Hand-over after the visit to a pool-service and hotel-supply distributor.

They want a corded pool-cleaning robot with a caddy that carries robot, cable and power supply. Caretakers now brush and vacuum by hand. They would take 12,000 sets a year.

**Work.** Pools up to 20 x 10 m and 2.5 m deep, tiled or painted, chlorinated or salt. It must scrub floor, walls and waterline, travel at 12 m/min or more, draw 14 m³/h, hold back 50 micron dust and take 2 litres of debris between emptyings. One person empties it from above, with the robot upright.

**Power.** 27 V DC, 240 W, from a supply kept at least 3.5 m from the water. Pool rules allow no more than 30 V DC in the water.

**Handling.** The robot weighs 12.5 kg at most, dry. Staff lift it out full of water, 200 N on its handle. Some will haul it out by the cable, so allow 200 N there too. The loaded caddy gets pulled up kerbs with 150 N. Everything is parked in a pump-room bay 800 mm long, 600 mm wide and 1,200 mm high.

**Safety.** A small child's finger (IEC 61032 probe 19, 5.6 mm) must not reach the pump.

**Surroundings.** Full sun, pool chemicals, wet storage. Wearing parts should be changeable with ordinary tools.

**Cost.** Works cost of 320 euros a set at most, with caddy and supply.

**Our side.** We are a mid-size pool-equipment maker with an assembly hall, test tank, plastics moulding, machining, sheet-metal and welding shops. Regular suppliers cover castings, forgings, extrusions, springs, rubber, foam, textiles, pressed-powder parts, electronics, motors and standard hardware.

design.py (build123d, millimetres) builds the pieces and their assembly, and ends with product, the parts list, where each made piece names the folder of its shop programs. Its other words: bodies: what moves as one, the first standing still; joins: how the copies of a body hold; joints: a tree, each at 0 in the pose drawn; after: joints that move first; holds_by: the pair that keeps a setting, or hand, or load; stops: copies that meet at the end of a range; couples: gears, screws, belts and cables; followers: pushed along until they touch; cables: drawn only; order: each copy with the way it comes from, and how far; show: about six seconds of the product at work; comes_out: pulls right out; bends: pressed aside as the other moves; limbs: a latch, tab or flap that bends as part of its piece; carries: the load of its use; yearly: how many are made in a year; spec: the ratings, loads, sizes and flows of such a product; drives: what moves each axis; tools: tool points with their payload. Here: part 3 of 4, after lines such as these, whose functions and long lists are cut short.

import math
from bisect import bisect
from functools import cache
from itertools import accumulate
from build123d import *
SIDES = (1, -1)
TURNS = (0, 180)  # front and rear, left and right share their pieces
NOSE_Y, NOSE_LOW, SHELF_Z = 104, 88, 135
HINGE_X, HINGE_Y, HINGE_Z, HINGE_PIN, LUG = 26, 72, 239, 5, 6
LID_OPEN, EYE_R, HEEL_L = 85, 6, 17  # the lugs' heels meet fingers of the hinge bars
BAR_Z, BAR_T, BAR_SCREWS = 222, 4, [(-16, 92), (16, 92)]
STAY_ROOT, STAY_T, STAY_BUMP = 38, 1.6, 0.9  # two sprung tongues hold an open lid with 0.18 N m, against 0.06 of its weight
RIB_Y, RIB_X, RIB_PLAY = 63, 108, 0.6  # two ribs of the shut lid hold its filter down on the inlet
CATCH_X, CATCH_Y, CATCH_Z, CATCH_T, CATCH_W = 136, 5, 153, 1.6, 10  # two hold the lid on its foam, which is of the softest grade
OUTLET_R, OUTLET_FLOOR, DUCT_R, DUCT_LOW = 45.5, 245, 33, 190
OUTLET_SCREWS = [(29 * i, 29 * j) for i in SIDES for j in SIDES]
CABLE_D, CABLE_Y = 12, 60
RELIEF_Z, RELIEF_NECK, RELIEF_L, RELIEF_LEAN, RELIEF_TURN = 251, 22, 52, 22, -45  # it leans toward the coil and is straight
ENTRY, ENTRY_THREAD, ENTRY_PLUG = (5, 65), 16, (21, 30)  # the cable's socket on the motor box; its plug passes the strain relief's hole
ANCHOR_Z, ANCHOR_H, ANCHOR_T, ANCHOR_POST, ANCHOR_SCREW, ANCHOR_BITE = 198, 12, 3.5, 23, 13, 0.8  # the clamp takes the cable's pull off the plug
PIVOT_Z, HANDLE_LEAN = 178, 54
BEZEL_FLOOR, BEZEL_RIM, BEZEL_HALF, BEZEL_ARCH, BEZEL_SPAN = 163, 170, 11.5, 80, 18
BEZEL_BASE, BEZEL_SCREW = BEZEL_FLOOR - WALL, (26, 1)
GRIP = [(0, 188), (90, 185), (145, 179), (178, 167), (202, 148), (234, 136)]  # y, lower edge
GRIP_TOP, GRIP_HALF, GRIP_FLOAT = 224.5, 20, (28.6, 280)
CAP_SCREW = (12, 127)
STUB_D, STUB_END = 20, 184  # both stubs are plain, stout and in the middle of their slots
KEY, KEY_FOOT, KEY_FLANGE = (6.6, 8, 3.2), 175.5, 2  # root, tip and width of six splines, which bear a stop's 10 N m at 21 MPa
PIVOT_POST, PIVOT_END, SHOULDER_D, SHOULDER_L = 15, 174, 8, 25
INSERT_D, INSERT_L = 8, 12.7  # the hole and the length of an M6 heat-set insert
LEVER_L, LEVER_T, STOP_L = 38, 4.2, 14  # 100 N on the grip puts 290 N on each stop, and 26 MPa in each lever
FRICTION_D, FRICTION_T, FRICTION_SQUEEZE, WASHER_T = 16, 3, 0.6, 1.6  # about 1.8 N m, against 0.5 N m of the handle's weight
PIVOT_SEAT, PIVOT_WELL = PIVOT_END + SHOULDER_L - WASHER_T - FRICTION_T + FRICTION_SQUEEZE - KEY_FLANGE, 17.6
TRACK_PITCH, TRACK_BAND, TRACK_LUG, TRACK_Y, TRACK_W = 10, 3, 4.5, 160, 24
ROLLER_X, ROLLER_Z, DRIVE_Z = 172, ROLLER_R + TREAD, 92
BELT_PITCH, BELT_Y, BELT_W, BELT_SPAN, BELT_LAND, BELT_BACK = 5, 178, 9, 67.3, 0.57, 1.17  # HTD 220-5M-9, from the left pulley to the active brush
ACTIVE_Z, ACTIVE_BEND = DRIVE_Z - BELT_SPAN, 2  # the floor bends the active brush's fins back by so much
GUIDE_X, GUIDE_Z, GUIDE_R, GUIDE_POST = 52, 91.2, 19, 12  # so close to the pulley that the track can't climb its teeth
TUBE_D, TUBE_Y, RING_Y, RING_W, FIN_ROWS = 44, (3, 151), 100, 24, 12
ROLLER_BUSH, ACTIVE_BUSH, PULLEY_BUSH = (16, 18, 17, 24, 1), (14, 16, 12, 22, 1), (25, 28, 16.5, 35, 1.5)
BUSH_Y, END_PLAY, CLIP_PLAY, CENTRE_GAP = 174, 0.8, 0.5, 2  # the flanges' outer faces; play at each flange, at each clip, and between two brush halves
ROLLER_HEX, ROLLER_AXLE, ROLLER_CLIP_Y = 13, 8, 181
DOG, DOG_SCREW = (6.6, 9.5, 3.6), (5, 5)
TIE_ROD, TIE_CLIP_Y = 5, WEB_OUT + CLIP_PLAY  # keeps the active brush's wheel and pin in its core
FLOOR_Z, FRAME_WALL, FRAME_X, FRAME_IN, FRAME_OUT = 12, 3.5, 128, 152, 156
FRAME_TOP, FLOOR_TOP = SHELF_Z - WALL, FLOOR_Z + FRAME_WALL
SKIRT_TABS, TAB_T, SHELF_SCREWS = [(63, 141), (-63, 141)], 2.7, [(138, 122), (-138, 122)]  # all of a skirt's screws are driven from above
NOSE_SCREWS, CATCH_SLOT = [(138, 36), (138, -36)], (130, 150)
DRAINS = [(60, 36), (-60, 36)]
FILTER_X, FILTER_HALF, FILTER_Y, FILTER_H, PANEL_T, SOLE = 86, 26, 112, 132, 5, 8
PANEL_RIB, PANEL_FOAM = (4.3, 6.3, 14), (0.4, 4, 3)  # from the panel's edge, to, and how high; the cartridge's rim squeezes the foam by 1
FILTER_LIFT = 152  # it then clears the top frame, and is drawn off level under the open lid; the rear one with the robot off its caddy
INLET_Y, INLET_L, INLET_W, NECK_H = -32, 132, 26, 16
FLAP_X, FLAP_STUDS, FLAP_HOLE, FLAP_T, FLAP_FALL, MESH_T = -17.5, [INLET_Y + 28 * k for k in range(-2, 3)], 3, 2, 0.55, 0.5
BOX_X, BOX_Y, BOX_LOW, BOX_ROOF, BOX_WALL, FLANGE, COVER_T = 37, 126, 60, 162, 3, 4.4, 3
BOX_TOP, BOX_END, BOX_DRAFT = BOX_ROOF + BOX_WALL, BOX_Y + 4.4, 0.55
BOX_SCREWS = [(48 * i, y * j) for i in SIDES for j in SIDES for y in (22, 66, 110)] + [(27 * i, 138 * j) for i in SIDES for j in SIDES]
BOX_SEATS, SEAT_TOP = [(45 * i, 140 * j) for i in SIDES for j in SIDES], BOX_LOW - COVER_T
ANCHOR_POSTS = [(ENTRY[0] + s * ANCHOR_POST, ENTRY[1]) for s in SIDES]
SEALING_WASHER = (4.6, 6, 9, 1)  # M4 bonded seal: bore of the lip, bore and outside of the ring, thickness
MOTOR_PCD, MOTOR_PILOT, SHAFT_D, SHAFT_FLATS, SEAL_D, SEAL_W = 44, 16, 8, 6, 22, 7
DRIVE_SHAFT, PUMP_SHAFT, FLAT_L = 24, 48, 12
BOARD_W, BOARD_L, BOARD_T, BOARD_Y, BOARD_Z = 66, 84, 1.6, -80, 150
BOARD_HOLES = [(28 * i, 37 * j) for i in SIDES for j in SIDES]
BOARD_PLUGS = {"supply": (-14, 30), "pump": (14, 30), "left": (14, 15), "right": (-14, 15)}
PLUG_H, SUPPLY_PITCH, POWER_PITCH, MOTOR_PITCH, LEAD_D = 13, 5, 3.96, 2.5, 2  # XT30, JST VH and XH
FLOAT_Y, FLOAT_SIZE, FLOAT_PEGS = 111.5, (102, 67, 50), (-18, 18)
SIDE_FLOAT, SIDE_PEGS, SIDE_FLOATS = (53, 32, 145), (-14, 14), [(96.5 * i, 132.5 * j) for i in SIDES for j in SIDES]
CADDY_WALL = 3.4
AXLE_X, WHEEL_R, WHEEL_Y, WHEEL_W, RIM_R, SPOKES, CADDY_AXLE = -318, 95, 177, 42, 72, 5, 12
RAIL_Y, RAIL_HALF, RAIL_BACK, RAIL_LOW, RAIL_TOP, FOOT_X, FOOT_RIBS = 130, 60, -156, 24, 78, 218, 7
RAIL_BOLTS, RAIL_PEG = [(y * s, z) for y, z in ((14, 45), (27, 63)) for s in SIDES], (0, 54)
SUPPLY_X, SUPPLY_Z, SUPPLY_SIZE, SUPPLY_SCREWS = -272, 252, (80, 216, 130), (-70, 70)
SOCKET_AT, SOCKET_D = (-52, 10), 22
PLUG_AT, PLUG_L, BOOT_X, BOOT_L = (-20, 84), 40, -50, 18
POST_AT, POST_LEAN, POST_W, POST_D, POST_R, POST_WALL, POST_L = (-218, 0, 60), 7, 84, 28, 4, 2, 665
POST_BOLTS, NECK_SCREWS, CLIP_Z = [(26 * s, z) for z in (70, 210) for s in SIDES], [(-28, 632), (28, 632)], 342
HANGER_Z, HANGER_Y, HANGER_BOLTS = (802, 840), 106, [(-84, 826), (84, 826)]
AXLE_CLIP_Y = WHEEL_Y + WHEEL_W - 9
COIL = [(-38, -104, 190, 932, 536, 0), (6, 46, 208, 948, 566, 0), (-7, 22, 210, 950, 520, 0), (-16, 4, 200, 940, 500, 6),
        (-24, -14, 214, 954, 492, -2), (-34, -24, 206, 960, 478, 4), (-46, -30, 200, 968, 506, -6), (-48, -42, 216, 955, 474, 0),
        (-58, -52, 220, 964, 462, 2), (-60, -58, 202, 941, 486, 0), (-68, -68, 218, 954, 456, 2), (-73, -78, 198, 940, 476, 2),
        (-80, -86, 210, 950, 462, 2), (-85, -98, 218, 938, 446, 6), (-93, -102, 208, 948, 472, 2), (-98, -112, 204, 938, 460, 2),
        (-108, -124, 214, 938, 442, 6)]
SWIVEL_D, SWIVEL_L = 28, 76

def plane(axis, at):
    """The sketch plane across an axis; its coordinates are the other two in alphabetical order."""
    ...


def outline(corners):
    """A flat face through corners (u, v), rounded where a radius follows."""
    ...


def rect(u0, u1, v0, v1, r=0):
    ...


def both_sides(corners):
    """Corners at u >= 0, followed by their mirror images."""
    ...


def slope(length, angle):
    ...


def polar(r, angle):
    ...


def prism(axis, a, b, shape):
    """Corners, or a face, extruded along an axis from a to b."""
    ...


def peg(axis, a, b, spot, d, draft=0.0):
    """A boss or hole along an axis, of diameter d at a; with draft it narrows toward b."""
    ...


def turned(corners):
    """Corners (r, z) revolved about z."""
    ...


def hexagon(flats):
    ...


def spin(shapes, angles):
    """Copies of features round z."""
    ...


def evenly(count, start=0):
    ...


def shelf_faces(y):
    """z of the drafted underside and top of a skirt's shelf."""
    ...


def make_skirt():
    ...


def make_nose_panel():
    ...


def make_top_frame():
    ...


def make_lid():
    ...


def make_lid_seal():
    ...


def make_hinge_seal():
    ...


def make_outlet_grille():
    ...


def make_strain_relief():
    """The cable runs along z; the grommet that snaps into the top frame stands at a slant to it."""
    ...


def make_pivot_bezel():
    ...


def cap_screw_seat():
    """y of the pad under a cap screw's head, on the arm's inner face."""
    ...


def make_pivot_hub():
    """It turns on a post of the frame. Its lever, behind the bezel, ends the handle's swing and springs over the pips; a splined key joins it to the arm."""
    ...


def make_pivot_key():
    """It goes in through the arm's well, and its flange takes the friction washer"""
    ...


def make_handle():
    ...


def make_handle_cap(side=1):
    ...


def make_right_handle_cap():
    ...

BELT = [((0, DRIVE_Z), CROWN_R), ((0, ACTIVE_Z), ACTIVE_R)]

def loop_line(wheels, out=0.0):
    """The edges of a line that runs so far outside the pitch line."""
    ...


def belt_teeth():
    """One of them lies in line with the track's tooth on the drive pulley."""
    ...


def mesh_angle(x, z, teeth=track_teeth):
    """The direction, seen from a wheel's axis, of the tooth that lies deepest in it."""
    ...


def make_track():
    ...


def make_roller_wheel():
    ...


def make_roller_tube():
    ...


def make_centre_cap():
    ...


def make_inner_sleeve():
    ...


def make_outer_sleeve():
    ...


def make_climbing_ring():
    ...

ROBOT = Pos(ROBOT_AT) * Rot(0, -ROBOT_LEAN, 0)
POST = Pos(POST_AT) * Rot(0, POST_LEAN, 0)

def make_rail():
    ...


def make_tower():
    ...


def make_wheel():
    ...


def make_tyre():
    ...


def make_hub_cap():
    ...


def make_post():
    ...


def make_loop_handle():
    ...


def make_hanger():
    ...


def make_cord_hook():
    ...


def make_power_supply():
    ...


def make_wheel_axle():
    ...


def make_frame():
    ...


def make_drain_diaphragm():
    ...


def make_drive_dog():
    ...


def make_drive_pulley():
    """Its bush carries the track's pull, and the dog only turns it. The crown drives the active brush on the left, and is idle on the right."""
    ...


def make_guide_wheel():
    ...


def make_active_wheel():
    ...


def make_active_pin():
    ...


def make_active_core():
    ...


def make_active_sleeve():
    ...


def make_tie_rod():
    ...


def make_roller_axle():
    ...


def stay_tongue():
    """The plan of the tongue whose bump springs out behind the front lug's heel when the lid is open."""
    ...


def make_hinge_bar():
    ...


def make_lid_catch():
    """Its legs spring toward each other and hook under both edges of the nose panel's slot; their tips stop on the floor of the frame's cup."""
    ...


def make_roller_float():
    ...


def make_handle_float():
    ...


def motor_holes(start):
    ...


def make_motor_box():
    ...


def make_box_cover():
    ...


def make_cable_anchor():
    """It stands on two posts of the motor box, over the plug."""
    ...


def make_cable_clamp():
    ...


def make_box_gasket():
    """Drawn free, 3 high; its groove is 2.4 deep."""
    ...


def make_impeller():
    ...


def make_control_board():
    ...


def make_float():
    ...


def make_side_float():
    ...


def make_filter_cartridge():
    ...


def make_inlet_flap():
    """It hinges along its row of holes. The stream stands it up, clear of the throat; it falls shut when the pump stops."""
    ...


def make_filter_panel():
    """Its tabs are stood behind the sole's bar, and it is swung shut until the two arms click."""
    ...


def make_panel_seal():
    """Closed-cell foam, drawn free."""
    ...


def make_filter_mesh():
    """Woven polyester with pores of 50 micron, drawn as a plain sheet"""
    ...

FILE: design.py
# ---------------------------------------------------------------- bought parts

def make_gearmotor():
    with BuildPart() as motor:
        add(prism("z", -8, 0, rect(-30, 30, -30, 30, 8)))
        add(turned([(SHAFT_D / 2 + 0.05, 3), (MOTOR_PILOT / 2, 3), (MOTOR_PILOT / 2, -1), (29, -1), (29, -32), (26, -32), (26, -76), (22, -76), (22, -88, 2), (0, -88),
                    (0, -20), (SHAFT_D / 2 + 0.05, -20)]))
        add([peg("z", 0, -20, (0, 0), SHAFT_D + 0.1), *[peg("z", 0, -9, spot, 4) for spot in motor_holes(45)]], mode=Mode.SUBTRACT)
    return motor.part


def make_pump_motor():
    with BuildPart() as motor:
        add(turned([(SHAFT_D / 2 + 0.05, 2.5), (MOTOR_PILOT / 2, 2.5), (MOTOR_PILOT / 2, 0), (31.5, 0, 1), (31.5, -76), (30, -76), (30, -90, 3), (12, -90), (11, -95), (0, -95),
                    (0, -20), (SHAFT_D / 2 + 0.05, -20)]))
        add([peg("z", 0, -9, spot, 4) for spot in motor_holes(0)], mode=Mode.SUBTRACT)
    return motor.part


def make_motor_shaft(length):
    with BuildPart() as shaft:
        add(turned([(0, -20), (SHAFT_D / 2, -20), (SHAFT_D / 2, length - 0.4), (SHAFT_D / 2 - 0.4, length), (2, length), (2, length - 10), (0, length - 10)]))
        add(spin([prism("z", length - FLAT_L, length, rect(SHAFT_FLATS / 2, SHAFT_D, -5, 5))], TURNS), mode=Mode.SUBTRACT)
    return shaft.part


def make_shaft_seal():
    r, out = SHAFT_D / 2, SEAL_D / 2
    with BuildPart() as seal:
        add(turned([(out - 0.5, 0), (out, 0.7), (out, SEAL_W - 0.7), (out - 0.5, SEAL_W), (out - 1.9, SEAL_W), (out - 1.9, 2), (r + 2.1, 2), (r + 2.6, 6), (r + 1.6, 6.6),
                    (r, 5), (r + 1.4, 2), (r + 1.5, 0)]))
    return seal.part


def make_box_socket():
    """Its flange holds an O-ring 17 x 2 in a groove 1.5 deep."""
    r = ENTRY_THREAD / 2
    with BuildPart() as socket:
        add(turned([(0, -10), (r, -10), (r, 0), (8.5, 0), (8.5, 1.5), (11.2, 1.5), (11.2, 0), (12.5, 0), (12.5, 3), (r, 3), (r, 15), (0, 15)]))
    return socket.part


def make_box_plug():
    (d, top), r, bore = ENTRY_PLUG, ENTRY_THREAD / 2, CABLE_D / 2
    with BuildPart() as plug:
        add(turned([(r, 4), (d / 2, 4), (d / 2, 18, 2), (r + 1, 19), (bore + 2, top), (bore, top), (bore, 18), (0, 18), (0, 15), (r, 15)]))
    return plug.part


def make_o_ring(bore, cord):
    with BuildPart() as ring:
        Torus((bore + cord) / 2, cord / 2)
    return ring.part


def make_sealing_lip():
    """The rubber of a bonded seal, drawn free."""
    bore, web, _, t = SEALING_WASHER
    r, w = bore / 2, web / 2 - 0.01
    with BuildPart() as lip:
        add(turned([(r, 0.3 * t), (r + 0.15, -0.15), (r + 0.35, -0.15), (w, 0), (w, t), (r + 0.35, t + 0.15), (r + 0.15, t + 0.15), (r, 0.7 * t)]))
    return lip.part


def make_bush(bore, outside, length, flange, t):
    """Its flange stands on z = 0."""
    with BuildPart() as bush:
        add(turned([(bore / 2, t - length), (outside / 2 - slope(0.8, 30), t - length), (outside / 2, t - length + 0.8), (outside / 2, 0), (flange / 2, 0), (flange / 2, t, 0.2 * t),
                    (bore / 2 + 0.3 * t, t), (bore / 2, 0.7 * t)]))
    return bush.part


def make_brush_belt():
    tooth = both_sides([(1.5, 0.2), (1.35, BELT_LAND + 2, 1.25)])
    with BuildPart() as belt:
        with BuildSketch():
            add(Face(Wire(loop_line(BELT, BELT_BACK)), [Wire(loop_line(BELT, -BELT_LAND))]))
            add([Plane(p, x_dir=way, z_dir=(0, 0, 1)) * outline(tooth) for p, way in belt_teeth()])
        extrude(amount=BELT_W / 2, both=True)
    return belt.part


def make_nut(flats, height, d):
    with BuildPart() as nut:
        with BuildSketch():
            RegularPolygon(flats / 2, 6, major_radius=False)
            Circle(d / 2, mode=Mode.SUBTRACT)
        extrude(amount=height)
    return nut.part


def make_lock_nut():
    with BuildPart() as nut:
        add([make_nut(10, 5.2, 6), turned([(3, 5.2), (4.7, 5.2), (4, 7), (3, 7)])])
    return nut.part


def make_ring(bore, outside, height, low=0.0):
    with BuildPart() as ring:
        add(turned(rect(bore / 2, outside / 2, low, low + height)))
    return ring.part


def make_e_clip(groove, outside, thickness):
    with BuildPart() as clip:
        with BuildSketch():
            Circle(outside / 2)
            Circle(groove / 2, mode=Mode.SUBTRACT)
            with Locations((outside / 2, 0)):
                Rectangle(outside, 0.88 * groove, mode=Mode.SUBTRACT)
        extrude(amount=thickness)
    return clip.part


def make_screw(d, length, head, height, point=0.0, socket=0.0):
    """A pan head with a cross recess, or a button head with a hexagon socket."""
    tip = [(0.1 * d, -length), (d / 2, point - length)] if point else [(0.4 * d, -length), (d / 2, 0.1 * d - length)]
    with BuildPart() as screw:
        add(turned([(0, -length), *tip, (d / 2, 0), (head / 2, 0), (head / 2, height, 0.55 * height), (0, height)]))
        with BuildSketch(plane("z", height)):
            if socket:
                RegularPolygon(socket / 2, 6, major_radius=False)
            else:
                Rectangle(0.9 * d, 0.22 * d)
                Rectangle(0.22 * d, 0.9 * d)
        extrude(amount=-0.6 * height, mode=Mode.SUBTRACT)
    return screw.part


def make_tapping_screw(d, length):
    return make_screw(d, length, 1.9 * d, 0.83 * d, point=0.8 * d)


def make_flanged_bolt():
    with BuildPart() as bolt:
        add([make_screw(6, 16, 10.5, 3.3, socket=4), make_ring(6, 13.6, 1.2)])
    return bolt.part


def make_shoulder_screw(d, length, thread_d, thread_l, head, height, key):
    r, core = d / 2 - 0.02, thread_d / 2
    with BuildPart() as screw:
        add(turned([(0, -length - thread_l), (core, -length - thread_l), (core, -length), (r, -length), (r, 0), (head / 2, 0), (head / 2, height, 0.6), (0, height)]))
        add(prism("z", 0.4 * height, height, hexagon(key)), mode=Mode.SUBTRACT)
    return screw.part


def make_plug(ways, pitch):
    """A keyed plug in its header."""
    half = ways * pitch / 2 + 1.2
    with BuildPart() as plug:
        add(prism("z", 0, 7, rect(-half, half, -3, 3)))
        add(prism("z", 7, PLUG_H, rect(0.8 - half, half - 0.8, -2.2, 2.2)))
        add(prism("z", 4, PLUG_H - 2, rect(-1.5, 1.5, 2, 4)))
    return plug.part


def make_sachet():
    with BuildPart() as sachet:
        Box(50, 36, 10, align=(Align.CENTER, Align.CENTER, Align.MAX))
        fillet(sachet.edges(), 4)
    return sachet.part


def make_swivel_body():
    r, bore = SWIVEL_D / 2, CABLE_D / 2
    with BuildPart() as body:
        add(turned([(bore, 0), (bore + 2, 0), (r, 10, 5), (r, 36), (9, 36), (9, 56), (bore, 56)]))
    return body.part


def make_swivel_rotor():
    r, bore = SWIVEL_D / 2, CABLE_D / 2
    with BuildPart() as rotor:
        add(turned([(9.1, 36.1), (r, 36.1), (r, 66, 5), (bore + 2, SWIVEL_L), (bore, SWIVEL_L), (bore, 56.1), (9.1, 56.1)]))
    return rotor.part


def make_socket_cap():
    r = SOCKET_D / 2
    with BuildPart() as cap:
        add(turned([(r, 0), (r + 4, 0), (r + 4, 16, 2), (r + 1, 17), (r, 32, 3), (0, 32), (0, 14), (r, 14)]))
        add(spin([peg("z", 2, 13, (r + 4, 0), 2.4)], evenly(10)))
    return cap.part


def make_cable_plug():
    r, bore = SOCKET_D / 2, CABLE_D / 2
    with BuildPart() as plug:
        add(turned([(r, 0), (r + 3, 0), (r + 3, 16, 2), (r, 17), (bore + 2, PLUG_L), (bore, PLUG_L), (bore, 18), (0, 18), (0, 14), (r, 14)]))
    return plug.part


def make_mains_plug():
    with BuildPart() as plug:
        add(turned([(0, 0), (5, 0), (7, 20), (18, 32, 6), (18, 56), (0, 56)]))
        add([peg("z", 56, 75, (x, 0), 4.8) for x in (9.5, -9.5)])
    return plug.part


# ---------------------------------------------------------------- places

def across(x, z, side, angle=0.0):
    """A frame on an axis that runs across the robot: its z points outward from the middle plane."""
    return ROBOT * Pos(x, 0, z) * Rot(0, -angle, 0) * Rot(-90 * side, 0, 0)


def up(z, spot=(0, 0)):
    return Pos(*spot, z)


def down(z, spot=(0, 0)):
    return Pos(*spot, z) * Rot(180, 0, 0)


def aim(place, way=(0, 0, 1)):
    return [round(v, 5) for v in (place * Pos(way)).position - place.position]


def spot_of(place, point=(0, 0, 0)):
    return list((place * Pos(point)).position)


ENDS = [ROBOT * Rot(0, 0, turn) for turn in TURNS]  # front and left, rear and right
HANDLE = ROBOT * Pos(0, 0, PIVOT_Z) * Rot(0, -HANDLE_LEAN, 0)
HUBS = [HANDLE * Rot(0, 0, turn) for turn in TURNS]
ROLLERS = [across(x, ROLLER_Z, s, mesh_angle(x, ROLLER_Z)) for x in (ROLLER_X, -ROLLER_X) for s in SIDES]
GUIDES = [across(x, GUIDE_Z, s) for x in (GUIDE_X, -GUIDE_X) for s in SIDES]
PULLEYS = [across(0, DRIVE_Z, s, mesh_angle(0, DRIVE_Z)) for s in SIDES]
ACTIVE = [across(0, ACTIVE_Z, s, mesh_angle(0, ACTIVE_Z, belt_teeth)) for s in SIDES]
MOTORS = [across(0, DRIVE_Z, s) for s in SIDES]
PIVOTS = [across(0, PIVOT_Z, s) for s in SIDES]
FILTERS = [end * Pos(FILTER_X, 0, FLOOR_TOP + SOLE) for end in ENDS]
CATCHES = [end * Pos(CATCH_X, s * RIB_Y, 0) * Rot(0, 0, turn) for end in ENDS for s, turn in zip(SIDES, TURNS)]
ANCHOR = ROBOT * up(ANCHOR_Z, ENTRY)
PANELS = [f * Pos(s * FILTER_HALF, 0, 0) * Plane((0, 0, 0), x_dir=(0, -s, 0), z_dir=(-s, 0, 0)).location for f in FILTERS for s in SIDES]
BOARD = ROBOT * Pos(0, BOARD_Y, BOARD_Z + BOARD_T) * Rot(0, 180, 0)
WHEELS = [Pos(AXLE_X, 0, WHEEL_R) * Rot(0, 14, 0) * Rot(-90 * s, 0, 0) for s in SIDES]
MOTOR_SCREWS = [*[m * up(BOX_END, spot) for m in MOTORS for spot in motor_holes(45)], *[ROBOT * up(BOX_TOP, spot) for spot in motor_holes(0)]]
# Bolts of the rails, the post and the hanger: the face under the head, and the stack that it clamps
AT_RAILS = [(Pos(RAIL_BACK - wall, s * RAIL_Y + y, z) * Rot(0, -90, 0), 2 * wall) for s in SIDES for y, z in RAIL_BOLTS for wall in [CADDY_WALL + 0.01 * (z - 38)]]
AT_POST = [(POST * Pos(POST_WALL - POST_D, y, z) * Rot(0, 90, 0), POST_WALL + CADDY_WALL) for y, z in POST_BOLTS]
AT_HANGER = [(POST * Pos(-CADDY_WALL, y, z) * Rot(0, -90, 0), 2 * CADDY_WALL - 0.05) for y, z in HANGER_BOLTS]


def coil():
    """Points round the turns of the hanging cable, from the robot's end on."""
    points = []
    for (top, bottom, half, high, low, y), then in zip(COIL, COIL[1:] + COIL[-1:]):
        for step in range(2, 14):
            sideways, rise = polar(1, 270 - 30 * step)
            on = min(max(step - 11, 0) / 3, 1)
            foot, floor = bottom + (then[1] - bottom) * on, low + (then[4] - low) * on
            points.append(Vector(top + (foot - top) * (1 - rise) / 2, y + half * sideways, floor + (high - floor) * (1 + rise) / 2))
    return points


TURNS_OF_CABLE = coil()
SWIVEL = Pos(TURNS_OF_CABLE[4]) * Rot(-90, 0, 0) * up(-SWIVEL_L / 2)  # it lies level, at the top of the first turn
RELIEF = ROBOT * up(RELIEF_Z, (0, CABLE_Y)) * Rot(0, 0, RELIEF_TURN) * Rot(RELIEF_LEAN, 0, 0)
SUPPLY = Pos(SUPPLY_X, 0, SUPPLY_Z)
SOCKET = SUPPLY * Pos(SOCKET_AT[0], -SUPPLY_SIZE[1] / 2, SOCKET_AT[1]) * Rot(90, 0, 0)
PLUG = SUPPLY * up(SUPPLY_SIZE[2] / 2, PLUG_AT)
MAINS_PLUG = Pos(-400, 200, 18) * Rot(-90, 0, 0)


if __name__ == "__main__":
    skirt, nose_panel, lid, lid_catch, hinge_bar = make_skirt(), make_nose_panel(), make_lid(), make_lid_catch(), make_hinge_bar()
    pivot_key, drive_dog, hinge_seal, panel_seal, sealing_lip = make_pivot_key(), make_drive_dog(), make_hinge_seal(), make_panel_seal(), make_sealing_lip()
    roller_bush, active_bush, pulley_bush = (make_bush(*sizes) for sizes in (ROLLER_BUSH, ACTIVE_BUSH, PULLEY_BUSH))
    pivot_bezel, pivot_hub, track, drive_pulley, guide_wheel = make_pivot_bezel(), make_pivot_hub(), make_track(), make_drive_pulley(), make_guide_wheel()

    roller_wheel, roller_tube, centre_cap, roller_axle = make_roller_wheel(), make_roller_tube(), make_centre_cap(), make_roller_axle()
    inner_sleeve, outer_sleeve, climbing_ring = make_inner_sleeve(), make_outer_sleeve(), make_climbing_ring()
    cartridge, panel, mesh, flap = make_filter_cartridge(), make_filter_panel(), make_filter_mesh(), make_inlet_flap()
    diaphragm, float_block, gearmotor, drive_shaft, seal = make_drain_diaphragm(), make_float(), make_gearmotor(), make_motor_shaft(DRIVE_SHAFT), make_shaft_seal()
    rail, wheel, tyre, hub_cap = make_rail(), make_wheel(), make_tyre(), make_hub_cap()
    motor_plug = make_plug(6, MOTOR_PITCH)
    short_3, long_3 = make_tapping_screw(2.9, 9.5), make_tapping_screw(2.9, 13)
    short_4, middle_4 = make_tapping_screw(3.9, 13), make_tapping_screw(3.9, 19)
    m4_screw, flanged_bolt, button_bolt = make_screw(4, 12, 8, 3.1), make_flanged_bolt(), make_screw(6, 16, 10.5, 3.3, socket=4)
    sealing_washer, large_washer, friction_washer = make_ring(*SEALING_WASHER[1:]), make_ring(4.3, 16, 1.2), make_ring(SHOULDER_D + 0.4, FRICTION_D, FRICTION_T)
    pivot_washer, side_float, roller_float, lid_seal = make_ring(8.4, 16, WASHER_T), make_side_float(), make_roller_float(), make_lid_seal()
    insert, lock_nut = make_ring(6, INSERT_D, INSERT_L, -INSERT_L), make_lock_nut()  # the insert as it is with its knurl melted in
    shoulder_screw, pulley_screw = make_shoulder_screw(SHOULDER_D, SHOULDER_L, 6, 11, 13, 5.5, 4), make_shoulder_screw(*DOG_SCREW, 4, 8, 9, 4, 2.5)
    tie_clip, small_clip, large_clip = make_e_clip(4, 9, 0.7), make_e_clip(6, 12, 0.7), make_e_clip(9, 18.5, 1.1)
    assembly = Compound(children=[
        ROBOT * make_frame(),  # Frame-1
        *[end * skirt for end in ENDS],  # Skirt
        *[end * nose_panel for end in ENDS],  # Nose panel
        ROBOT * make_top_frame(),  # Top frame-1
        *[end * lid for end in ENDS],  # Lid
        *[end * lid_seal for end in ENDS],  # Lid seal
        *[end * hinge_seal for end in ENDS],  # Hinge seal
        *[place * lid_catch for place in CATCHES],  # Lid catch
        *[end * hinge_bar for end in ENDS],  # Hinge bar
        ROBOT * up(OUTLET_FLOOR) * make_outlet_grille(),  # Outlet grille-1
        RELIEF * make_strain_relief(),  # Strain relief-1
        *[end * pivot_bezel for end in ENDS],  # Pivot bezel
        *[place * pivot_hub for place in HUBS],  # Pivot hub
        *[place * pivot_key for place in HUBS],  # Pivot key
        HANDLE * make_handle(),  # Handle-1
        HANDLE * make_handle_cap(),  # Left handle cap-1
        HANDLE * make_right_handle_cap(),  # Right handle cap-1
        HANDLE * up((GRIP[0][1] + GRIP_TOP) / 2) * Rot(90, 0, 0) * make_handle_float(),  # Handle float-1
        *[ROBOT * Pos(0, s * (TRACK_Y + TRACK_W / 2), 0) * Rot(90, 0, 0) * track for s in SIDES],  # Track
        *[p * drive_pulley for p in PULLEYS],  # Drive pulley
        *[p * drive_dog for p in PULLEYS],  # Drive dog
        ROBOT * Pos(0, BELT_Y + BELT_W / 2, 0) * Rot(90, 0, 0) * make_brush_belt(),  # Brush belt-1
        *[m * up(BUSH_Y - PULLEY_BUSH[4]) * pulley_bush for m in MOTORS],  # Pulley bush
        *[r * up(BUSH_Y - ROLLER_BUSH[4]) * roller_bush for r in ROLLERS],  # Roller bush
        *[a * up(BUSH_Y - ACTIVE_BUSH[4]) * active_bush for a in ACTIVE],  # Brush bush
        *[g * up(TRACK_Y) * guide_wheel for g in GUIDES],  # Guide wheel
        *[r * roller_wheel for r in ROLLERS],  # Roller wheel
        *[r * roller_tube for r in ROLLERS],  # Roller tube
        *[r * roller_float for r in ROLLERS],  # Roller float
        *[r * centre_cap for r in ROLLERS],  # Centre cap
        *[r * up(TUBE_Y[0]) * inner_sleeve for r in ROLLERS],  # Inner sleeve
        *[r * up(RING_Y) * climbing_ring for r in ROLLERS],  # Climbing ring
        *[r * up(RING_Y + RING_W) * outer_sleeve for r in ROLLERS],  # Outer sleeve
        *[r * roller_axle for r in ROLLERS[::2]],  # Roller axle
        *[r * up(ROLLER_CLIP_Y + 0.15) * small_clip for r in ROLLERS],  # Roller clip
        ACTIVE[0] * make_active_core(),  # Active brush core-1
        ACTIVE[0] * make_active_sleeve(),  # Active brush sleeve-1
        ACTIVE[0] * make_active_wheel(),  # Active brush wheel-1
        ACTIVE[1] * make_active_pin(),  # Active brush pin-1
        ACTIVE[0] * make_tie_rod(),  # Tie rod-1
        *[a * up(TIE_CLIP_Y + 0.15) * tie_clip for a in ACTIVE],  # Tie clip
        *[across(x, z, s) * up(FRAME_OUT) * diaphragm for s in SIDES for x, z in DRAINS],  # Drain diaphragm
        ROBOT * make_motor_box(),  # Motor box-1
        ROBOT * up(SEAT_TOP) * make_box_cover(),  # Box cover-1
        ROBOT * up(BOX_LOW - 0.6) * make_box_gasket(),  # Box gasket-1
        *[m * up(BOX_Y) * gearmotor for m in MOTORS],  # Gearmotor
        *[p * up(BOX_Y) * drive_shaft for p in PULLEYS],  # Gearmotor shaft
        ROBOT * up(BOX_ROOF) * make_pump_motor(),  # Pump motor-1
        ROBOT * up(BOX_ROOF) * make_motor_shaft(PUMP_SHAFT),  # Pump shaft-1
        *[place * seal for place in (*[m * up(BOX_END - 0.5) for m in MOTORS], ROBOT * up(BOX_TOP))],  # Shaft seal
        ROBOT * up(BOX_ROOF + PUMP_SHAFT - FLAT_L) * make_impeller(),  # Impeller-1
        BOARD * make_control_board(),  # Control board-1
        BOARD * up(BOARD_T, BOARD_PLUGS["supply"]) * make_plug(2, SUPPLY_PITCH),  # Supply plug-1
        BOARD * up(BOARD_T, BOARD_PLUGS["pump"]) * make_plug(2, POWER_PITCH),  # Power plug-1
        *[BOARD * up(BOARD_T, BOARD_PLUGS[name]) * motor_plug for name in ("left", "right")],  # Motor plug
        ROBOT * up(BOX_TOP, ENTRY) * make_box_socket(),  # Box socket-1
        ROBOT * up(BOX_TOP + 0.75, ENTRY) * make_o_ring(17, 2),  # Socket ring-1
        ROBOT * up(BOX_TOP, ENTRY) * make_box_plug(),  # Box plug-1
        ROBOT * down(BOX_ROOF, ENTRY) * make_nut(20, 5, ENTRY_THREAD),  # Socket nut-1
        ANCHOR * make_cable_anchor(),  # Cable anchor-1
        ANCHOR * make_cable_clamp(),  # Cable clamp-1
        ROBOT * up(BOX_ROOF, (0, BOX_Y - 24)) * make_sachet(),  # Drying sachet-1
        *[ROBOT * up(BOX_TOP, (0, s * FLOAT_Y)) * float_block for s in SIDES],  # Float
        *[ROBOT * up(FLOOR_TOP, spot) * side_float for spot in SIDE_FLOATS],  # Side float
        *[f * cartridge for f in FILTERS],  # Filter cartridge
        *[f * Pos(FLAP_X, 0, NECK_H) * Rot(0, FLAP_FALL, 0) * flap for f in FILTERS],  # Inlet flap
        *[p * panel for p in PANELS],  # Filter panel
        *[p * mesh for p in PANELS],  # Filter mesh
        *[p * up(1 - PANEL_FOAM[2]) * panel_seal for p in PANELS],  # Panel seal
        SWIVEL * make_swivel_body(),  # Swivel body-1
        SWIVEL * make_swivel_rotor(),  # Swivel rotor-1
        Pos() * make_tower(),  # Tower-1
        *[Pos(0, s * RAIL_Y, 0) * rail for s in SIDES],  # Rail
        WHEELS[0] * make_wheel_axle(),  # Wheel axle-1
        *[w * up(WHEEL_Y) * wheel for w in WHEELS],  # Wheel
        *[w * up(WHEEL_Y) * tyre for w in WHEELS],  # Tyre
        *[w * up(AXLE_CLIP_Y + 0.12) * large_clip for w in WHEELS],  # Wheel clip
        *[w * up(AXLE_CLIP_Y) * hub_cap for w in WHEELS],  # Hub cap
        POST * make_post(),  # Post-1
        POST * make_loop_handle(),  # Loop handle-1
        POST * make_hanger(),  # Cable hanger-1
        POST * up(CLIP_Z) * make_cord_hook(),  # Cord hook-1
        SUPPLY * make_power_supply(),  # Power supply-1
        SOCKET * make_socket_cap(),  # Socket cap-1
        PLUG * make_cable_plug(),  # Cable plug-1
        MAINS_PLUG * make_mains_plug(),  # Mains plug-1
        *[place * sealing_washer for place in MOTOR_SCREWS],  # Sealing washer
        *[place * sealing_lip for place in MOTOR_SCREWS],  # Sealing lip
        *[place * up(SEALING_WASHER[3]) * m4_screw for place in MOTOR_SCREWS],  # Motor screw
        *[p * up(BOX_Y + DRIVE_SHAFT + DOG_SCREW[1]) * pulley_screw for p in PULLEYS],  # Pulley screw
        ROBOT * up(BOX_ROOF + PUMP_SHAFT + 3) * m4_screw,  # Shaft screw-1
        *[ROBOT * up(ANCHOR_Z + ANCHOR_T, spot) * short_4 for spot in ANCHOR_POSTS],  # Anchor screw
        *[ANCHOR * Pos(s * ANCHOR_SCREW, 3, ANCHOR_H / 2) * Rot(-90, 0, 0) * short_4 for s in SIDES],  # Clamp screw
        *[BOARD * up(BOARD_T, spot) * short_3 for spot in BOARD_HOLES],  # Board screw
        *[ROBOT * down(SEAT_TOP, spot) * short_4 for spot in BOX_SCREWS],  # Cover screw
        *[ROBOT * up(BOX_LOW + FLANGE, spot) * middle_4 for spot in BOX_SEATS],  # Seat screw
        *[ROBOT * up(OUTLET_FLOOR + 2.5, spot) * middle_4 for spot in OUTLET_SCREWS],  # Outlet screw
        *[end * up(SHELF_Z, spot) * short_4 for end in ENDS for spot in NOSE_SCREWS],  # Nose screw
        *[end * up(z, spot) * short_4 for end in ENDS for spots, z in ((SKIRT_TABS, SEAT_TOP + TAB_T), (SHELF_SCREWS, shelf_faces(SHELF_SCREWS[0][1] + 2)[1])) for spot in spots],  # Skirt screw
        *[g * up(TRACK_Y + 20.4) * large_washer for g in GUIDES],  # Guide washer
        *[g * up(TRACK_Y + 21.6) * short_4 for g in GUIDES],  # Guide screw
        *[end * down(BAR_Z, spot) * long_3 for end in ENDS for spot in BAR_SCREWS],  # Hinge screw
        *[place * down(CATCH_Z - CATCH_T) * short_3 for place in CATCHES],  # Catch screw
        *[across(x * BEZEL_SCREW[0], PIVOT_Z + BEZEL_SCREW[1], s) * up(BEZEL_FLOOR) * short_3 for s in SIDES for x in SIDES],  # Bezel screw
        *[p * up(PIVOT_END) * insert for p in PIVOTS],  # Pivot insert
        *[p * up(PIVOT_SEAT + KEY_FLANGE - FRICTION_SQUEEZE) * friction_washer for p in PIVOTS],  # Friction washer
        *[p * up(PIVOT_END + SHOULDER_L - WASHER_T) * pivot_washer for p in PIVOTS],  # Pivot washer
        *[p * up(PIVOT_END + SHOULDER_L) * shoulder_screw for p in PIVOTS],  # Pivot screw
        *[HANDLE * Pos(CAP_SCREW[0], s * cap_screw_seat(), CAP_SCREW[1]) * Rot(90 * s, 0, 0) * long_3 for s in SIDES],  # Cap screw
        *[place * flanged_bolt for place, _ in AT_RAILS + AT_HANGER],  # Caddy bolt
        *[place * button_bolt for place, _ in AT_POST],  # Post bolt
        *[place * down(-stack) * lock_nut for place, stack in AT_RAILS + AT_POST + AT_HANGER],  # Lock nut
        *[POST * Pos(0, y, z) * Rot(0, 90, 0) * short_4 for y, z in NECK_SCREWS],  # Neck screw
        POST * Pos(-POST_D - CADDY_WALL, 0, CLIP_Z) * Rot(0, -90, 0) * short_4,  # Hook screw-1
        *[Pos(SUPPLY_X + CADDY_WALL, y, SUPPLY_Z) * Rot(0, 90, 0) * m4_screw for y in SUPPLY_SCREWS],  # Supply screw
    ])


# ---------------------------------------------------------------- the product

PALE, DARK, GREY, SLATE = "#cdd0d8 plastic", "#24272b plastic", "#b9bdc2 plastic", "#465f73 plastic"
MADE = {
    "ASA": {"Skirt": PALE, "Nose panel": PALE, "Lid": PALE, "Top frame": DARK, "Outlet grille": DARK, "Pivot bezel": PALE, "Handle": PALE,
            "Left handle cap": DARK, "Right handle cap": DARK},
    "ABS": {"Frame": "#8d9298 plastic", "Roller tube": GREY, "Filter panel": DARK},
    "acetal (POM)": {"Lid catch": DARK, "Hinge bar": DARK, "Drive pulley": "white plastic", "Guide wheel": "white plastic", "Roller wheel": GREY,
                     "Centre cap": PALE, "Pivot hub": PALE, "Active brush wheel": "white plastic", "Active brush pin": "white plastic"},
    "PBT-GF30": {"Motor box": "black plastic", "Box cover": "black plastic", "Impeller": "#e6dcae plastic", "Cable anchor": "black plastic", "Cable clamp": "black plastic"},
    "PP": {"Filter cartridge": "white plastic", "Tower": SLATE, "Rail": SLATE, "Wheel": "#5b7487 plastic", "Hub cap": "#5b7487 plastic", "Loop handle": SLATE,
           "Cable hanger": PALE, "Cord hook": "#39444f plastic"},
    "PVC": {"Active brush core": GREY},
    "TPE": {"Strain relief": "black rubber", "Inner sleeve": "#b4b9bf rubber", "Outer sleeve": "#b4b9bf rubber", "Active brush sleeve": "#b4b9bf rubber",
            "Tyre": "#4c4d4f rubber"},
    "TPU": {"Track": "#bfc1c2 rubber"},
    "rubber EPDM": {"Box gasket": "black rubber", "Inlet flap": "black rubber", "Drain diaphragm": "black rubber"},
    "foam": {"Climbing ring": "#f1f0ea plastic", "Float": "white plastic", "Side float": "white plastic", "Roller float": "white plastic",
             "Handle float": "white plastic", "Lid seal": "black rubber", "Hinge seal": "black rubber", "Panel seal": "black rubber"},
    "sintered stainless steel": {"Drive dog": "stainless steel", "Pivot key": "stainless steel"},
    "fabric": {"Filter mesh": "white"},
    "stainless steel 316": {"Roller axle": "stainless steel", "Tie rod": "stainless steel", "Wheel axle": "stainless steel"},
    "aluminium 6063-T6": {"Post": "aluminium"},
    "FR4": {"Control board": "green"},
}
# The screws of the motors and their shafts, and the pivot screws, have a locking patch on the thread; they are listed plain
FASTENERS = {
    "TAPPING 2.9x9.5": ["Board screw", "Catch screw", "Bezel screw"], "TAPPING 2.9x13": ["Hinge screw", "Cap screw"],
    "TAPPING 3.9x13": ["Cover screw", "Nose screw", "Guide screw", "Neck screw", "Hook screw", "Skirt screw", "Anchor screw", "Clamp screw"],
    "TAPPING 3.9x19": ["Seat screw", "Outlet screw"], "ISO7045 M4x12": ["Motor screw", "Shaft screw", "Supply screw"],
    "ISO7380 M6x16": ["Post bolt"], "ISO7040 M6": ["Lock nut"], "ISO7089 M8": ["Pivot washer"],
    "DIN6799 4": ["Tie clip"], "DIN6799 6": ["Roller clip"], "DIN6799 9": ["Wheel clip"],
}


def thread(d, pitch, a, b, male=False):
    return {"male": male, "d": d, "pitch": pitch, "from": list(a), "to": list(b)}


def unit(name, material, finish, grams, *threads):
    return {"bought": name, "material": material, "finish": finish, "grams": grams, **({"threads": list(threads)} if threads else {})}


def bush(sizes, grams):
    return unit("flanged plain bush {} x {} x {}, flange {}, plastic".format(*sizes), "filled pa6 with solid lubricant", "dark grey plastic", grams)


def copies(piece, *numbers):
    return [f"{piece}-{n}" for n in numbers]


def each(piece, count):
    return copies(piece, *range(1, count + 1))


def put(names, place, way, travel=60):
    return {"put": [names] if isinstance(names, str) else names, "from": aim(place, way), "travel": travel}


def put_along(names, place, *moves):
    return {"put": [names] if isinstance(names, str) else names, "path": [aim(place, move) for move in moves]}


def group(name, first, *steps):
    return {"group": name, "steps": [{"put": [first]}, *steps]}


def hinge(name, place, on="frame", **more):
    return {"name": name, "type": "hinge", "on": on, "moves": name, "at": spot_of(place), "axis": aim(ROBOT, (0, 1, 0)), **more}


def limb(name, of, place, box, at, axis, turn):
    return {"name": name, "of": of, "box": box, "at": spot_of(place, at), "axis": aim(place, axis), "range": [0, turn]}


def cable(d, finish, points, first=None, last=None):
    """A cable through points on the frame; it runs on smoothly unless an end has its own heading."""
    points = [Vector(p) for p in points]
    ways = [((b - p).normalized() if b != p else Vector()) + ((p - a).normalized() if a != p else Vector())
            for a, p, b in zip(points[:1] + points, points, points[1:] + points[-1:])]
    ways = [Vector(first) if first else ways[0], *ways[1:-1], Vector(last) if last else ways[-1]]
    return {"d": d, "finish": finish, "through": [["frame", list(p), list(w.normalized())] for p, w in zip(points, ways)]}


def leads(colours, plug, first, *points, row=(1, 0, 0)):
    """Leads, side by side inside the motor box, that end in one of the board's plugs."""
    mouth = spot_of(BOARD, (*BOARD_PLUGS[plug], BOARD_T + PLUG_H))
    middle = cable(LEAD_D, "", [*[spot_of(ROBOT, p) for p in points], mouth], aim(ROBOT, first), aim(ROBOT))
    aside, stations = Vector(aim(BOARD, row)), []
    for body, at, way in middle["through"][::-1]:
        aside = (aside - Vector(way) * aside.dot(Vector(way))).normalized()
        stations.insert(0, (body, Vector(at), aside * (LEAD_D + 0.2), way))
    return [middle | {"finish": f"{colour} plastic", "through": [[body, list(at + step * (k - (len(colours) - 1) / 2)), way] for body, at, step, way in stations]}
            for k, colour in enumerate(colours)]


GEARMOTOR = "spur gear motor 60 mm, 24 V DC 30 W, 50 to 1, 95 rpm, 3 N m, ball bearings, Hall encoder, shaft with two flats"
PUMP_MOTOR = "DC motor 63 mm, 24 V 75 W, 2800 rpm, 0.25 N m, ball bearings, shaft with two flats"
BONDED_SEAL = "bonded seal M4, 4.6 x 9 x 1, stainless ring, EPDM lip"
SWIVEL_UNIT = "in-line cable swivel with slip ring, 2 ways, 30 V 15 A, IP68"
UP, DOWN, AHEAD, BACK, LEFT, RIGHT = (0, 0, 1), (0, 0, -1), (1, 0, 0), (-1, 0, 0), (0, 1, 0), (0, -1, 0)
HANDS, ENDS_NAMED = ("left", "right"), ("front", "rear")
HALVES = [f"{end} {hand} brush" for end in ENDS_NAMED for hand in HANDS]
IDLERS = [f"{end} {hand} guide" for end in ENDS_NAMED for hand in HANDS]
HALF_PIECES = ("Roller wheel", "Roller tube", "Roller float", "Centre cap", "Inner sleeve", "Climbing ring", "Outer sleeve")
BOARD_PLUG_COPIES = ["Supply plug-1", "Power plug-1", *each("Motor plug", 2)]
STAYS = [("front left stay", 1, 1, "Lid-1"), ("rear left stay", 1, -1, "Lid-2"), ("rear right stay", 2, 1, "Lid-2"), ("front right stay", 2, -1, "Lid-1")]  # its hinge bar, which end, its lid
BLUE = "#1f8fd0 rubber"
HANDLE_AWAY = {"front": {"handle": 0}, "rear": {"handle": 2 * HANDLE_LEAN}}

pieces = {name: {"folder": name.lower().replace(" ", "_"), "material": material, "finish": finish} for material, names in MADE.items() for name, finish in names.items()}
pieces["Lid catch"]["flexible"] = True
pieces |= {name: {"bought": size, "material": "stainless steel 316", "finish": "stainless steel"} for size, names in FASTENERS.items() for name in names}
pieces |= {
    "Gearmotor": unit(GEARMOTOR, "steel and zinc", "grey zinc steel", 900, *[thread(4, 0.7, (*p, 0), (*p, -9)) for p in motor_holes(45)]),
    "Gearmotor shaft": unit(GEARMOTOR, "stainless steel 316", "stainless steel", 17, thread(4, 0.7, (0, 0, DRIVE_SHAFT), (0, 0, DRIVE_SHAFT - 10))),
    "Pump motor": unit(PUMP_MOTOR, "zinc steel", "blackened steel", 1250, *[thread(4, 0.7, (*p, 0), (*p, -9)) for p in motor_holes(0)]),
    "Pump shaft": unit(PUMP_MOTOR, "stainless steel 316", "stainless steel", 26, thread(4, 0.7, (0, 0, PUMP_SHAFT), (0, 0, PUMP_SHAFT - 10))),
    "Shaft seal": unit("rotary shaft seal 8 x 22 x 7, type A, nbr, stainless spring", "rubber", "black rubber", 5),
    "Box socket": unit("keyed circular panel socket M16 x 1.5, 2 pins, 60 V 16 A, potted, IP68 to 10 m", "PA6", "black plastic", 9,
                       *[thread(ENTRY_THREAD, 1.5, (0, 0, a), (0, 0, b), True) for a, b in ((0, -10), (3, 15))]),
    "Box plug": unit("keyed circular cable plug M16 x 1.5, overmoulded on its cable, 2 pins, 60 V 16 A, IP68 to 10 m", "PA6", "black plastic", 14,
                     thread(ENTRY_THREAD, 1.5, (0, 0, 4), (0, 0, 15))),
    "Socket ring": {"bought": "ORING 17x2", "material": "rubber EPDM", "finish": "black rubber"},
    "Socket nut": unit("panel nut M16 x 1.5, nylon", "PA6", "black plastic", 1, thread(ENTRY_THREAD, 1.5, (0, 0, 0), (0, 0, 5))),
    "Roller bush": bush(ROLLER_BUSH, 1.6), "Brush bush": bush(ACTIVE_BUSH, 1.1), "Pulley bush": bush(PULLEY_BUSH, 3.7),
    "Brush belt": unit("timing belt round-tooth 5 mm, 9 wide, endless, 220 long, 44 teeth, polyurethane with aramid cords", "TPU", "black rubber", 7) | {"flexible": True},
    "Supply plug": unit("XT30 board plug and cable socket, 2 ways, 15 A", "PA6 V0", "yellow plastic", 3),
    "Power plug": unit("JST VH header and plug, 2 ways, 10 A", "PA6 V0", "white plastic", 2),
    "Motor plug": unit("JST XH header and plug, 6 ways, 3 A", "PA6 V0", "white plastic", 2),
    "Drying sachet": unit("silica gel sachet 10 g, self-adhesive", "card", "#c8a070 paint", 10),
    "Swivel body": unit(SWIVEL_UNIT, "acetal (POM)", PALE, 45),
    "Swivel rotor": unit(SWIVEL_UNIT, "acetal (POM)", PALE, 25),
    "Power supply": unit("double-insulated power supply 100-250 V AC to 27 V DC 240 W, 13 A for 5 s, IP54, with switch, fuse, overcurrent trip and cycle timer", "PC-ABS V0", "#d8dcd6 plastic", 1500,
                         *[thread(4, 0.7, (0, y, 0), (-12, y, 0)) for y in SUPPLY_SCREWS],
                         thread(SOCKET_D, 1.5, *[(SOCKET_AT[0], -SUPPLY_SIZE[1] / 2 - out, SOCKET_AT[1]) for out in (0, 12)], True),
                         thread(SOCKET_D, 1.5, *[(*PLUG_AT, SUPPLY_SIZE[2] / 2 + out) for out in (0, 12)], True)),
    "Cable plug": unit("keyed circular cable plug M22 x 1.5 with cord grip, 2 pins, 60 V 16 A, IP67", "PA6", "black plastic", 22, thread(SOCKET_D, 1.5, (0, 0, 0), (0, 0, 14))),
    "Socket cap": unit("screw cap for a circular socket M22 x 1.5, IP67", "PA6", "black plastic", 14, thread(SOCKET_D, 1.5, (0, 0, 0), (0, 0, 14))),
    "Mains plug": unit("moulded mains plug CEE 7/17, 250 V 16 A", "PVC", "black plastic", 45),
    "Sealing washer": unit(BONDED_SEAL, "stainless steel 316", "stainless steel", 0.28),
    "Sealing lip": unit(BONDED_SEAL, "rubber EPDM", "black rubber", 0.015),
    "Caddy bolt": unit("flanged button head screw M6 x 16, ISO 7380-2, stainless", "stainless steel 316", "stainless steel", 5.5, thread(6, 1, (0, 0, 0), (0, 0, -16), True)),
    "Pulley screw": unit("shoulder screw 5 x 5, M4, stainless", "stainless steel 316", "stainless steel", 3, thread(4, 0.7, (0, 0, -DOG_SCREW[1]), (0, 0, -DOG_SCREW[1] - 8), True)),
    "Guide washer": unit("large or penny washer M4, 16 x 1.2, stainless", "stainless steel 316", "stainless steel", 1.8),
    "Friction washer": unit("rubber washer 8.4 x 16 x 3, EPDM 70 Shore A", "rubber EPDM", "black rubber", 0.5),
    "Pivot insert": unit("heat-set insert M6 x 12.7, knurl 8.7, for a hole of 8.0, stainless", "stainless steel 316", "stainless steel", 2.6, thread(6, 1, (0, 0, 0), (0, 0, -INSERT_L))),
    "Pivot screw": unit("shoulder screw 8 x 25, M6, ISO 7379, stainless", "stainless steel 316", "stainless steel", 17,
                        thread(6, 1, (0, 0, -SHOULDER_L), (0, 0, -SHOULDER_L - 11), True)),
}

# Each lead is plugged in while the bay under the board is empty; the right gearmotor and the pump motor then follow on their long leads
motor_unit = group(
    "motor unit", "Motor box-1",
    group("board", "Control board-1", put(BOARD_PLUG_COPIES, BOARD, UP, 20)),
    put("@board", ROBOT, DOWN, 120), put(each("Board screw", 4), ROBOT, DOWN, 120),
    group("socket", "Box socket-1", put("Socket ring-1", ROBOT, DOWN, 20)), put("@socket", ROBOT, UP), put(["Socket nut-1", "Drying sachet-1"], ROBOT, DOWN, 120),
    *[put_along([f"Gearmotor-{n}", f"Gearmotor shaft-{n}"], ROBOT, (0, -s * (DRIVE_SHAFT + 2), 0), (0, 0, -80)) for n, s in enumerate(SIDES, 1)],
    put(["Pump motor-1", "Pump shaft-1"], ROBOT, DOWN, 170),
    *[put(names, place, UP) for k, place in enumerate([*MOTORS, ROBOT])
      for holes in [range(4 * k + 1, 4 * k + 5)]
      for names in (copies("Shaft seal", k + 1), copies("Sealing washer", *holes) + copies("Sealing lip", *holes), copies("Motor screw", *holes))],
    put("Box gasket-1", ROBOT, DOWN), put("Box cover-1", ROBOT, DOWN), put(each("Cover screw", len(BOX_SCREWS)), ROBOT, DOWN),
    put("Impeller-1", ROBOT, UP), put("Shaft screw-1", ROBOT, UP))
brushes = [group(name, f"Roller tube-{n}", put(f"Inner sleeve-{n}", place, DOWN, 110), put(f"Climbing ring-{n}", place, UP), put(f"Outer sleeve-{n}", place, UP),
                 put(f"Roller float-{n}", place, DOWN, 140), put(f"Centre cap-{n}", place, DOWN)) for n, (name, place) in enumerate(zip(HALVES, ROLLERS), 1)]
panels = [group(f"panel {n}", f"Filter panel-{n}", put(f"Filter mesh-{n}", place, UP, 20), put(f"Panel seal-{n}", place, UP, 45)) for n, place in enumerate(PANELS, 1)]
filters = [group(f"filter {n}", f"Filter cartridge-{n}", put_along(f"Inlet flap-{n}", ROBOT, (0, 0, 10), (60, 0, 0)),
                 *[step for k in (2 * n - 1, 2 * n) for step in (panels[k - 1], put_along(f"@panel {k}", PANELS[k - 1], (0, 5.5, -0.6), (0, 0, -45))
                                                                    | {"turn": {"at": spot_of(PANELS[k - 1]), "axis": aim(PANELS[k - 1], BACK), "angle": 7}})]) for n in (1, 2)]
top = group(
    "top", "Top frame-1", *[put([f"Lid seal-{n}", f"Hinge seal-{n}"], end, (1, 0, 0.6), 150) for n, end in enumerate(ENDS, 1)],
    *[put(f"Lid-{n}", end, (1, 0, 0.6), 150) for n, end in enumerate(ENDS, 1)], put(each("Lid catch", 4), ROBOT, DOWN), put(each("Catch screw", 4), ROBOT, DOWN),
    *[put_along(f"Hinge bar-{n}", end, (0, LUG + 2.5, 0), (0, 0, -110)) for n, end in enumerate(ENDS, 1)], put(each("Hinge screw", 4), ROBOT, DOWN, 120))
# The cable's plug is passed through the top frame, screwed onto its socket and clamped; the top then slides down the cable, and the strain relief after it
robot = group(
    "robot", "Frame-1",
    *[put([f"Pivot insert-{n}", f"Pulley bush-{n}", f"Brush bush-{n}", *copies("Roller bush", n, n + 2), *copies("Drain diaphragm", 2 * n - 1, 2 * n)], place, UP)
      for n, place in enumerate(MOTORS, 1)],
    motor_unit, put("@motor unit", ROBOT, UP, 160), put(each("Seat screw", 4), ROBOT, UP, 200),
    group("active brush", "Active brush core-1", put("Active brush sleeve-1", ROBOT, LEFT, 310)), put("@active brush", ROBOT, DOWN),
    *[put(f"{piece}-{n}", place, UP) for n, place in enumerate(MOTORS, 1) for piece in ("Drive dog", "Drive pulley", "Pulley screw")],
    put("Brush belt-1", ROBOT, LEFT), put("Active brush wheel-1", ROBOT, LEFT), put("Active brush pin-1", ROBOT, RIGHT),
    group("tie", "Tie rod-1", put("Tie clip-1", ACTIVE[0], BACK, 10)), put("@tie", ROBOT, LEFT, 390), put_along("Tie clip-2", ACTIVE[1], (-8, 0, 0), (0, 0, 30)),
    *[step for n, (brush, place) in enumerate(zip(brushes, ROLLERS), 1) for step in (brush, put("@" + brush["group"], ROBOT, DOWN, 90), put(f"Roller wheel-{n}", place, UP))],
    put(each("Roller axle", 2), ROBOT, LEFT, 390), *[put(f"Roller clip-{n}", place, BACK, 10) | {"path": [aim(place, (-11, 0, 0)), aim(place, (0, 0, 20))]} for n, place in enumerate(ROLLERS, 1)],
    *[put(names, place, UP) for n, place in enumerate(MOTORS, 1)
      for names in (f"Track-{n}", *(copies(piece, n, n + 2) for piece in ("Guide wheel", "Guide washer", "Guide screw")))],
    *[put(f"Pivot hub-{n}", place, UP) for n, place in enumerate(PIVOTS, 1)],
    put(each("Nose panel", 2), ROBOT, UP, 130), put(each("Nose screw", 4), ROBOT, UP),
    *[put(f"Skirt-{n}", end, LEFT, 110) for n, end in enumerate(ENDS, 1)], put(each("Skirt screw", 8), ROBOT, UP, 160),
    put("Box plug-1", ROBOT, UP, 90), put("Cable anchor-1", ROBOT, UP), put(each("Anchor screw", 2), ROBOT, UP), put("Cable clamp-1", ROBOT, LEFT), put(each("Clamp screw", 2), ROBOT, LEFT),
    put(each("Float", 2) + each("Side float", 4), ROBOT, UP, 200),
    *filters, put("@filter 1", ROBOT, UP, 240), put("@filter 2", ROBOT, UP, 240),
    top, put("@top", ROBOT, UP, 140), put("Strain relief-1", ROBOT, UP), put("Outlet grille-1", ROBOT, UP), put(each("Outlet screw", 4), ROBOT, UP),
    *[put(names, place, UP) for n, place in enumerate(PIVOTS, 1) for names in (f"Pivot bezel-{n}", copies("Bezel screw", 2 * n - 1, 2 * n))],
    put("Handle-1", HANDLE, AHEAD, 200), put("Handle float-1", ROBOT, LEFT, 380),
    *[step for n, (hand, place) in enumerate(zip(("Left", "Right"), PIVOTS), 1)
      for step in (*[put(f"{piece}-{n}", place, UP) for piece in ("Pivot key", "Friction washer", "Pivot washer", "Pivot screw")],
                   put(f"{hand} handle cap-1", place, UP), put(f"Cap screw-{n}", place, DOWN, 30))])
caddy = [
    {"put": ["Tower-1"]}, *[group(f"rail {n}", f"Rail-{n}", put(copies("Lock nut", *range(4 * n - 3, 4 * n + 1)), Pos(), DOWN)) for n in (1, 2)],
    put("@rail 1", Pos(), AHEAD), put("@rail 2", Pos(), AHEAD), put(each("Caddy bolt", 8), Pos(), BACK, 220),
    put("Wheel axle-1", Pos(), LEFT, 440),
    *[step for n, place in enumerate(WHEELS, 1) for step in (group(f"wheel {n}", f"Wheel-{n}", put(f"Tyre-{n}", place, UP)), put(f"@wheel {n}", place, UP),
                                                              put_along(f"Wheel clip-{n}", place, (-10.4, 0, 0), (0, 0, 20)), put(f"Hub cap-{n}", place, UP))],
    put("Post-1", POST, AHEAD), put(each("Post bolt", 4), POST, AHEAD), put(copies("Lock nut", 9, 10, 11, 12), POST, BACK, 150),
    put("Loop handle-1", POST, UP, 80), put(each("Neck screw", 2), POST, AHEAD),
    group("hanger", "Cable hanger-1", put(copies("Lock nut", 13, 14), POST, DOWN)), put("@hanger", POST, AHEAD), put(copies("Caddy bolt", 9, 10), POST, BACK, 100),
    put("Cord hook-1", POST, BACK), put("Hook screw-1", POST, BACK), put("Power supply-1", Pos(), BACK, 100), put(each("Supply screw", 2), Pos(), AHEAD, 90),
    put("Socket cap-1", SOCKET, UP, 30), put("Cable plug-1", PLUG, UP, 30)]

product = {
    "name": "Tracked pool-cleaning robot on its caddy",
    "yearly": 12000,
    "pieces": pieces,
    "bodies": {
        "frame": [],
        **{f"{hand} drive": [f"Drive pulley-{n}", f"Drive dog-{n}", f"Gearmotor shaft-{n}", f"Pulley screw-{n}"] for n, hand in enumerate(HANDS, 1)},
        **{name: [f"{piece}-{n}" for piece in HALF_PIECES] for n, name in enumerate(HALVES, 1)},
        **{name: [f"Guide wheel-{n}"] for n, name in enumerate(IDLERS, 1)},
        "active brush": [*[f"Active brush {piece}-1" for piece in ("core", "sleeve", "wheel", "pin")], "Tie rod-1", *each("Tie clip", 2)],
        "impeller": ["Impeller-1", "Pump shaft-1", "Shaft screw-1"],
        "handle": ["Handle-1", "Left handle cap-1", "Right handle cap-1", "Handle float-1", *each("Cap screw", 2), *each("Pivot hub", 2), *each("Pivot key", 2)],
        **{f"{end} lid": [f"Lid-{n}", *copies("Lid catch", 2 * n - 1, 2 * n), *copies("Catch screw", 2 * n - 1, 2 * n)] for n, end in enumerate(ENDS_NAMED, 1)},
        **{f"{end} filter": [f"Filter cartridge-{n}", f"Inlet flap-{n}", *[f"{piece}-{k}" for piece in ("Filter panel", "Filter mesh", "Panel seal") for k in (2 * n - 1, 2 * n)]]
           for n, end in enumerate(ENDS_NAMED, 1)},
        "swivel": ["Swivel rotor-1"],
        **{f"{hand} caddy wheel": [f"Wheel-{n}", f"Tyre-{n}", f"Hub cap-{n}"] for n, hand in enumerate(HANDS, 1)},
    },
    "joins": [
        *[["Frame-1", name, "rests"] for name in each("Rail", 2)],
        *[[f"{piece}-{n}", f"Roller tube-{n}", "press"] for n in range(1, 5) for piece in HALF_PIECES if piece != "Roller tube"],  # the axle's clips shut all these in
        *[[f"Active brush {piece}-1", "Active brush core-1", "press"] for piece in ("sleeve", "wheel", "pin")],
        *[[name, "Frame-1", "snap"] for name in each("Drain diaphragm", 4)],
        *[[name, "Motor box-1", "press"] for name in each("Shaft seal", 3) + each("Float", 2)],
        *[[name, "Control board-1", "solder"] for name in BOARD_PLUG_COPIES],  # the header is soldered; its plug pulls out
        ["Drying sachet-1", "Motor box-1", "glue"], ["Strain relief-1", "Top frame-1", "snap"], ["Handle float-1", "Handle-1", "press"],
        *[[f"{piece}-{n}", f"Filter panel-{n}", "glue"] for piece in ("Filter mesh", "Panel seal") for n in range(1, 5)],
        *[[f"Filter panel-{n}", f"Filter cartridge-{(n + 1) // 2}", "snap"] for n in range(1, 5)],
        *[[name, "Frame-1", "press"] for name in each("Side float", 4) + each("Roller bush", 4) + each("Brush bush", 2) + each("Pulley bush", 2)],
        *[[name, "Frame-1", "press"] for name in each("Pivot insert", 2)],  # melted in on their knurl
        *[[name, "Top frame-1", "glue"] for name in each("Lid seal", 2) + each("Hinge seal", 2)],
        *[[f"{a}-{n}", f"{b}-{n}", how] for n in (1, 2) for a, b, how in (("Inlet flap", "Filter cartridge", "snap"), ("Tyre", "Wheel", "press"), ("Hub cap", "Wheel", "snap"))],
    ],

    "joints": [
        *[hinge(f"{hand} drive", place * up(TRACK_Y)) for hand, place in zip(HANDS, PULLEYS)],
        *[hinge(name, place * up(FRAME_IN)) for name, place in zip(HALVES, ROLLERS)],
        *[hinge(name, place * up(TRACK_Y + 10)) for name, place in zip(IDLERS, GUIDES)],
        hinge("active brush", ACTIVE[0]),
        hinge("impeller", ROBOT * up(BOX_TOP), axis=aim(ROBOT, DOWN)),  # clockwise from above, its right-handed blades throw the water up
        hinge("handle", HANDLE, range=[0, 2 * HANDLE_LEAN], holds_by=["Friction washer-1", "Pivot key-1"]),  # it doesn't slide along its slots
        *[hinge(f"{end} lid", place * Pos(HINGE_X, 0, HINGE_Z), axis=aim(place, RIGHT), range=[0, LID_OPEN], holds_by="hand", after=HANDLE_AWAY[end])
          for end, place in zip(ENDS_NAMED, ENDS)],
        *[{"name": f"{end} filter", "type": "slide", "on": "frame", "moves": f"{end} filter", "at": spot_of(place), "axis": aim(ROBOT), "range": [0, FILTER_LIFT],
           "comes_out": True, "holds_by": "hand", "after": HANDLE_AWAY[end] | {f"{end} lid": LID_OPEN}} for end, place in zip(ENDS_NAMED, FILTERS)],
        hinge("swivel", SWIVEL * up(46), axis=aim(SWIVEL)),
        *[hinge(f"{hand} caddy wheel", place * up(WHEEL_Y + 16)) for hand, place in zip(HANDS, WHEELS)],
    ],
    "stops": [
        *[{"joint": "handle", "at": at, "between": ["left lever", "Frame-1"]} for at in (0, 2 * HANDLE_LEAN)],
        *[stop for n, end in enumerate(ENDS_NAMED, 1) for stop in (
            {"joint": f"{end} lid", "at": 0, "between": [f"Lid catch-{2 * n}", "Frame-1"]},
            {"joint": f"{end} lid", "at": LID_OPEN, "between": [f"Lid-{n}", f"Hinge bar-{n}"]},
            {"joint": f"{end} filter", "at": 0, "between": [f"Filter cartridge-{n}", "Frame-1"]})],
    ],
    "couples": [
        *[{"follows": name, "drive": f"{HANDS[k % 2]} drive", "between": [f"Roller wheel-{k + 1}", f"Drive pulley-{k % 2 + 1}"], "belt": f"Track-{k % 2 + 1}"}
          for k, name in enumerate(HALVES)],
        *[{"follows": name, "drive": f"{HANDS[k % 2]} drive", "between": [f"Guide wheel-{k + 1}", f"Drive pulley-{k % 2 + 1}"], "belt": f"Track-{k % 2 + 1}", "crossed": True}
          for k, name in enumerate(IDLERS)],
        {"follows": "active brush", "drive": "left drive", "between": ["Active brush wheel-1", "Drive pulley-1"], "belt": "Brush belt-1"},
    ],
    "limbs": [
        *[limb(f"{hand} lever", f"Pivot hub-{n}", place, [[-STUB_D, FRAME_OUT - 1, -LEVER_L - 1], [STUB_D, BEZEL_BASE, -STUB_D / 2 - 1]],
               (0, FRAME_OUT + LEVER_T / 2, -STUB_D / 2 - 1), AHEAD, 1.2) for n, (hand, place) in enumerate(zip(HANDS, HUBS), 1)],
        *[limb(name, f"Hinge bar-{n}", ENDS[n - 1], [[min(s * 10, s * STAY_ROOT), 60, BAR_Z - 1], [max(s * 10, s * STAY_ROOT), HINGE_Y - LUG / 2 + 1.4, BAR_Z + BAR_T + 1]],
               (s * STAY_ROOT, stay_tongue()[0][1] + STAY_T / 2, BAR_Z + BAR_T / 2), (0, 0, s), 4) for name, n, s, _ in STAYS],
    ],
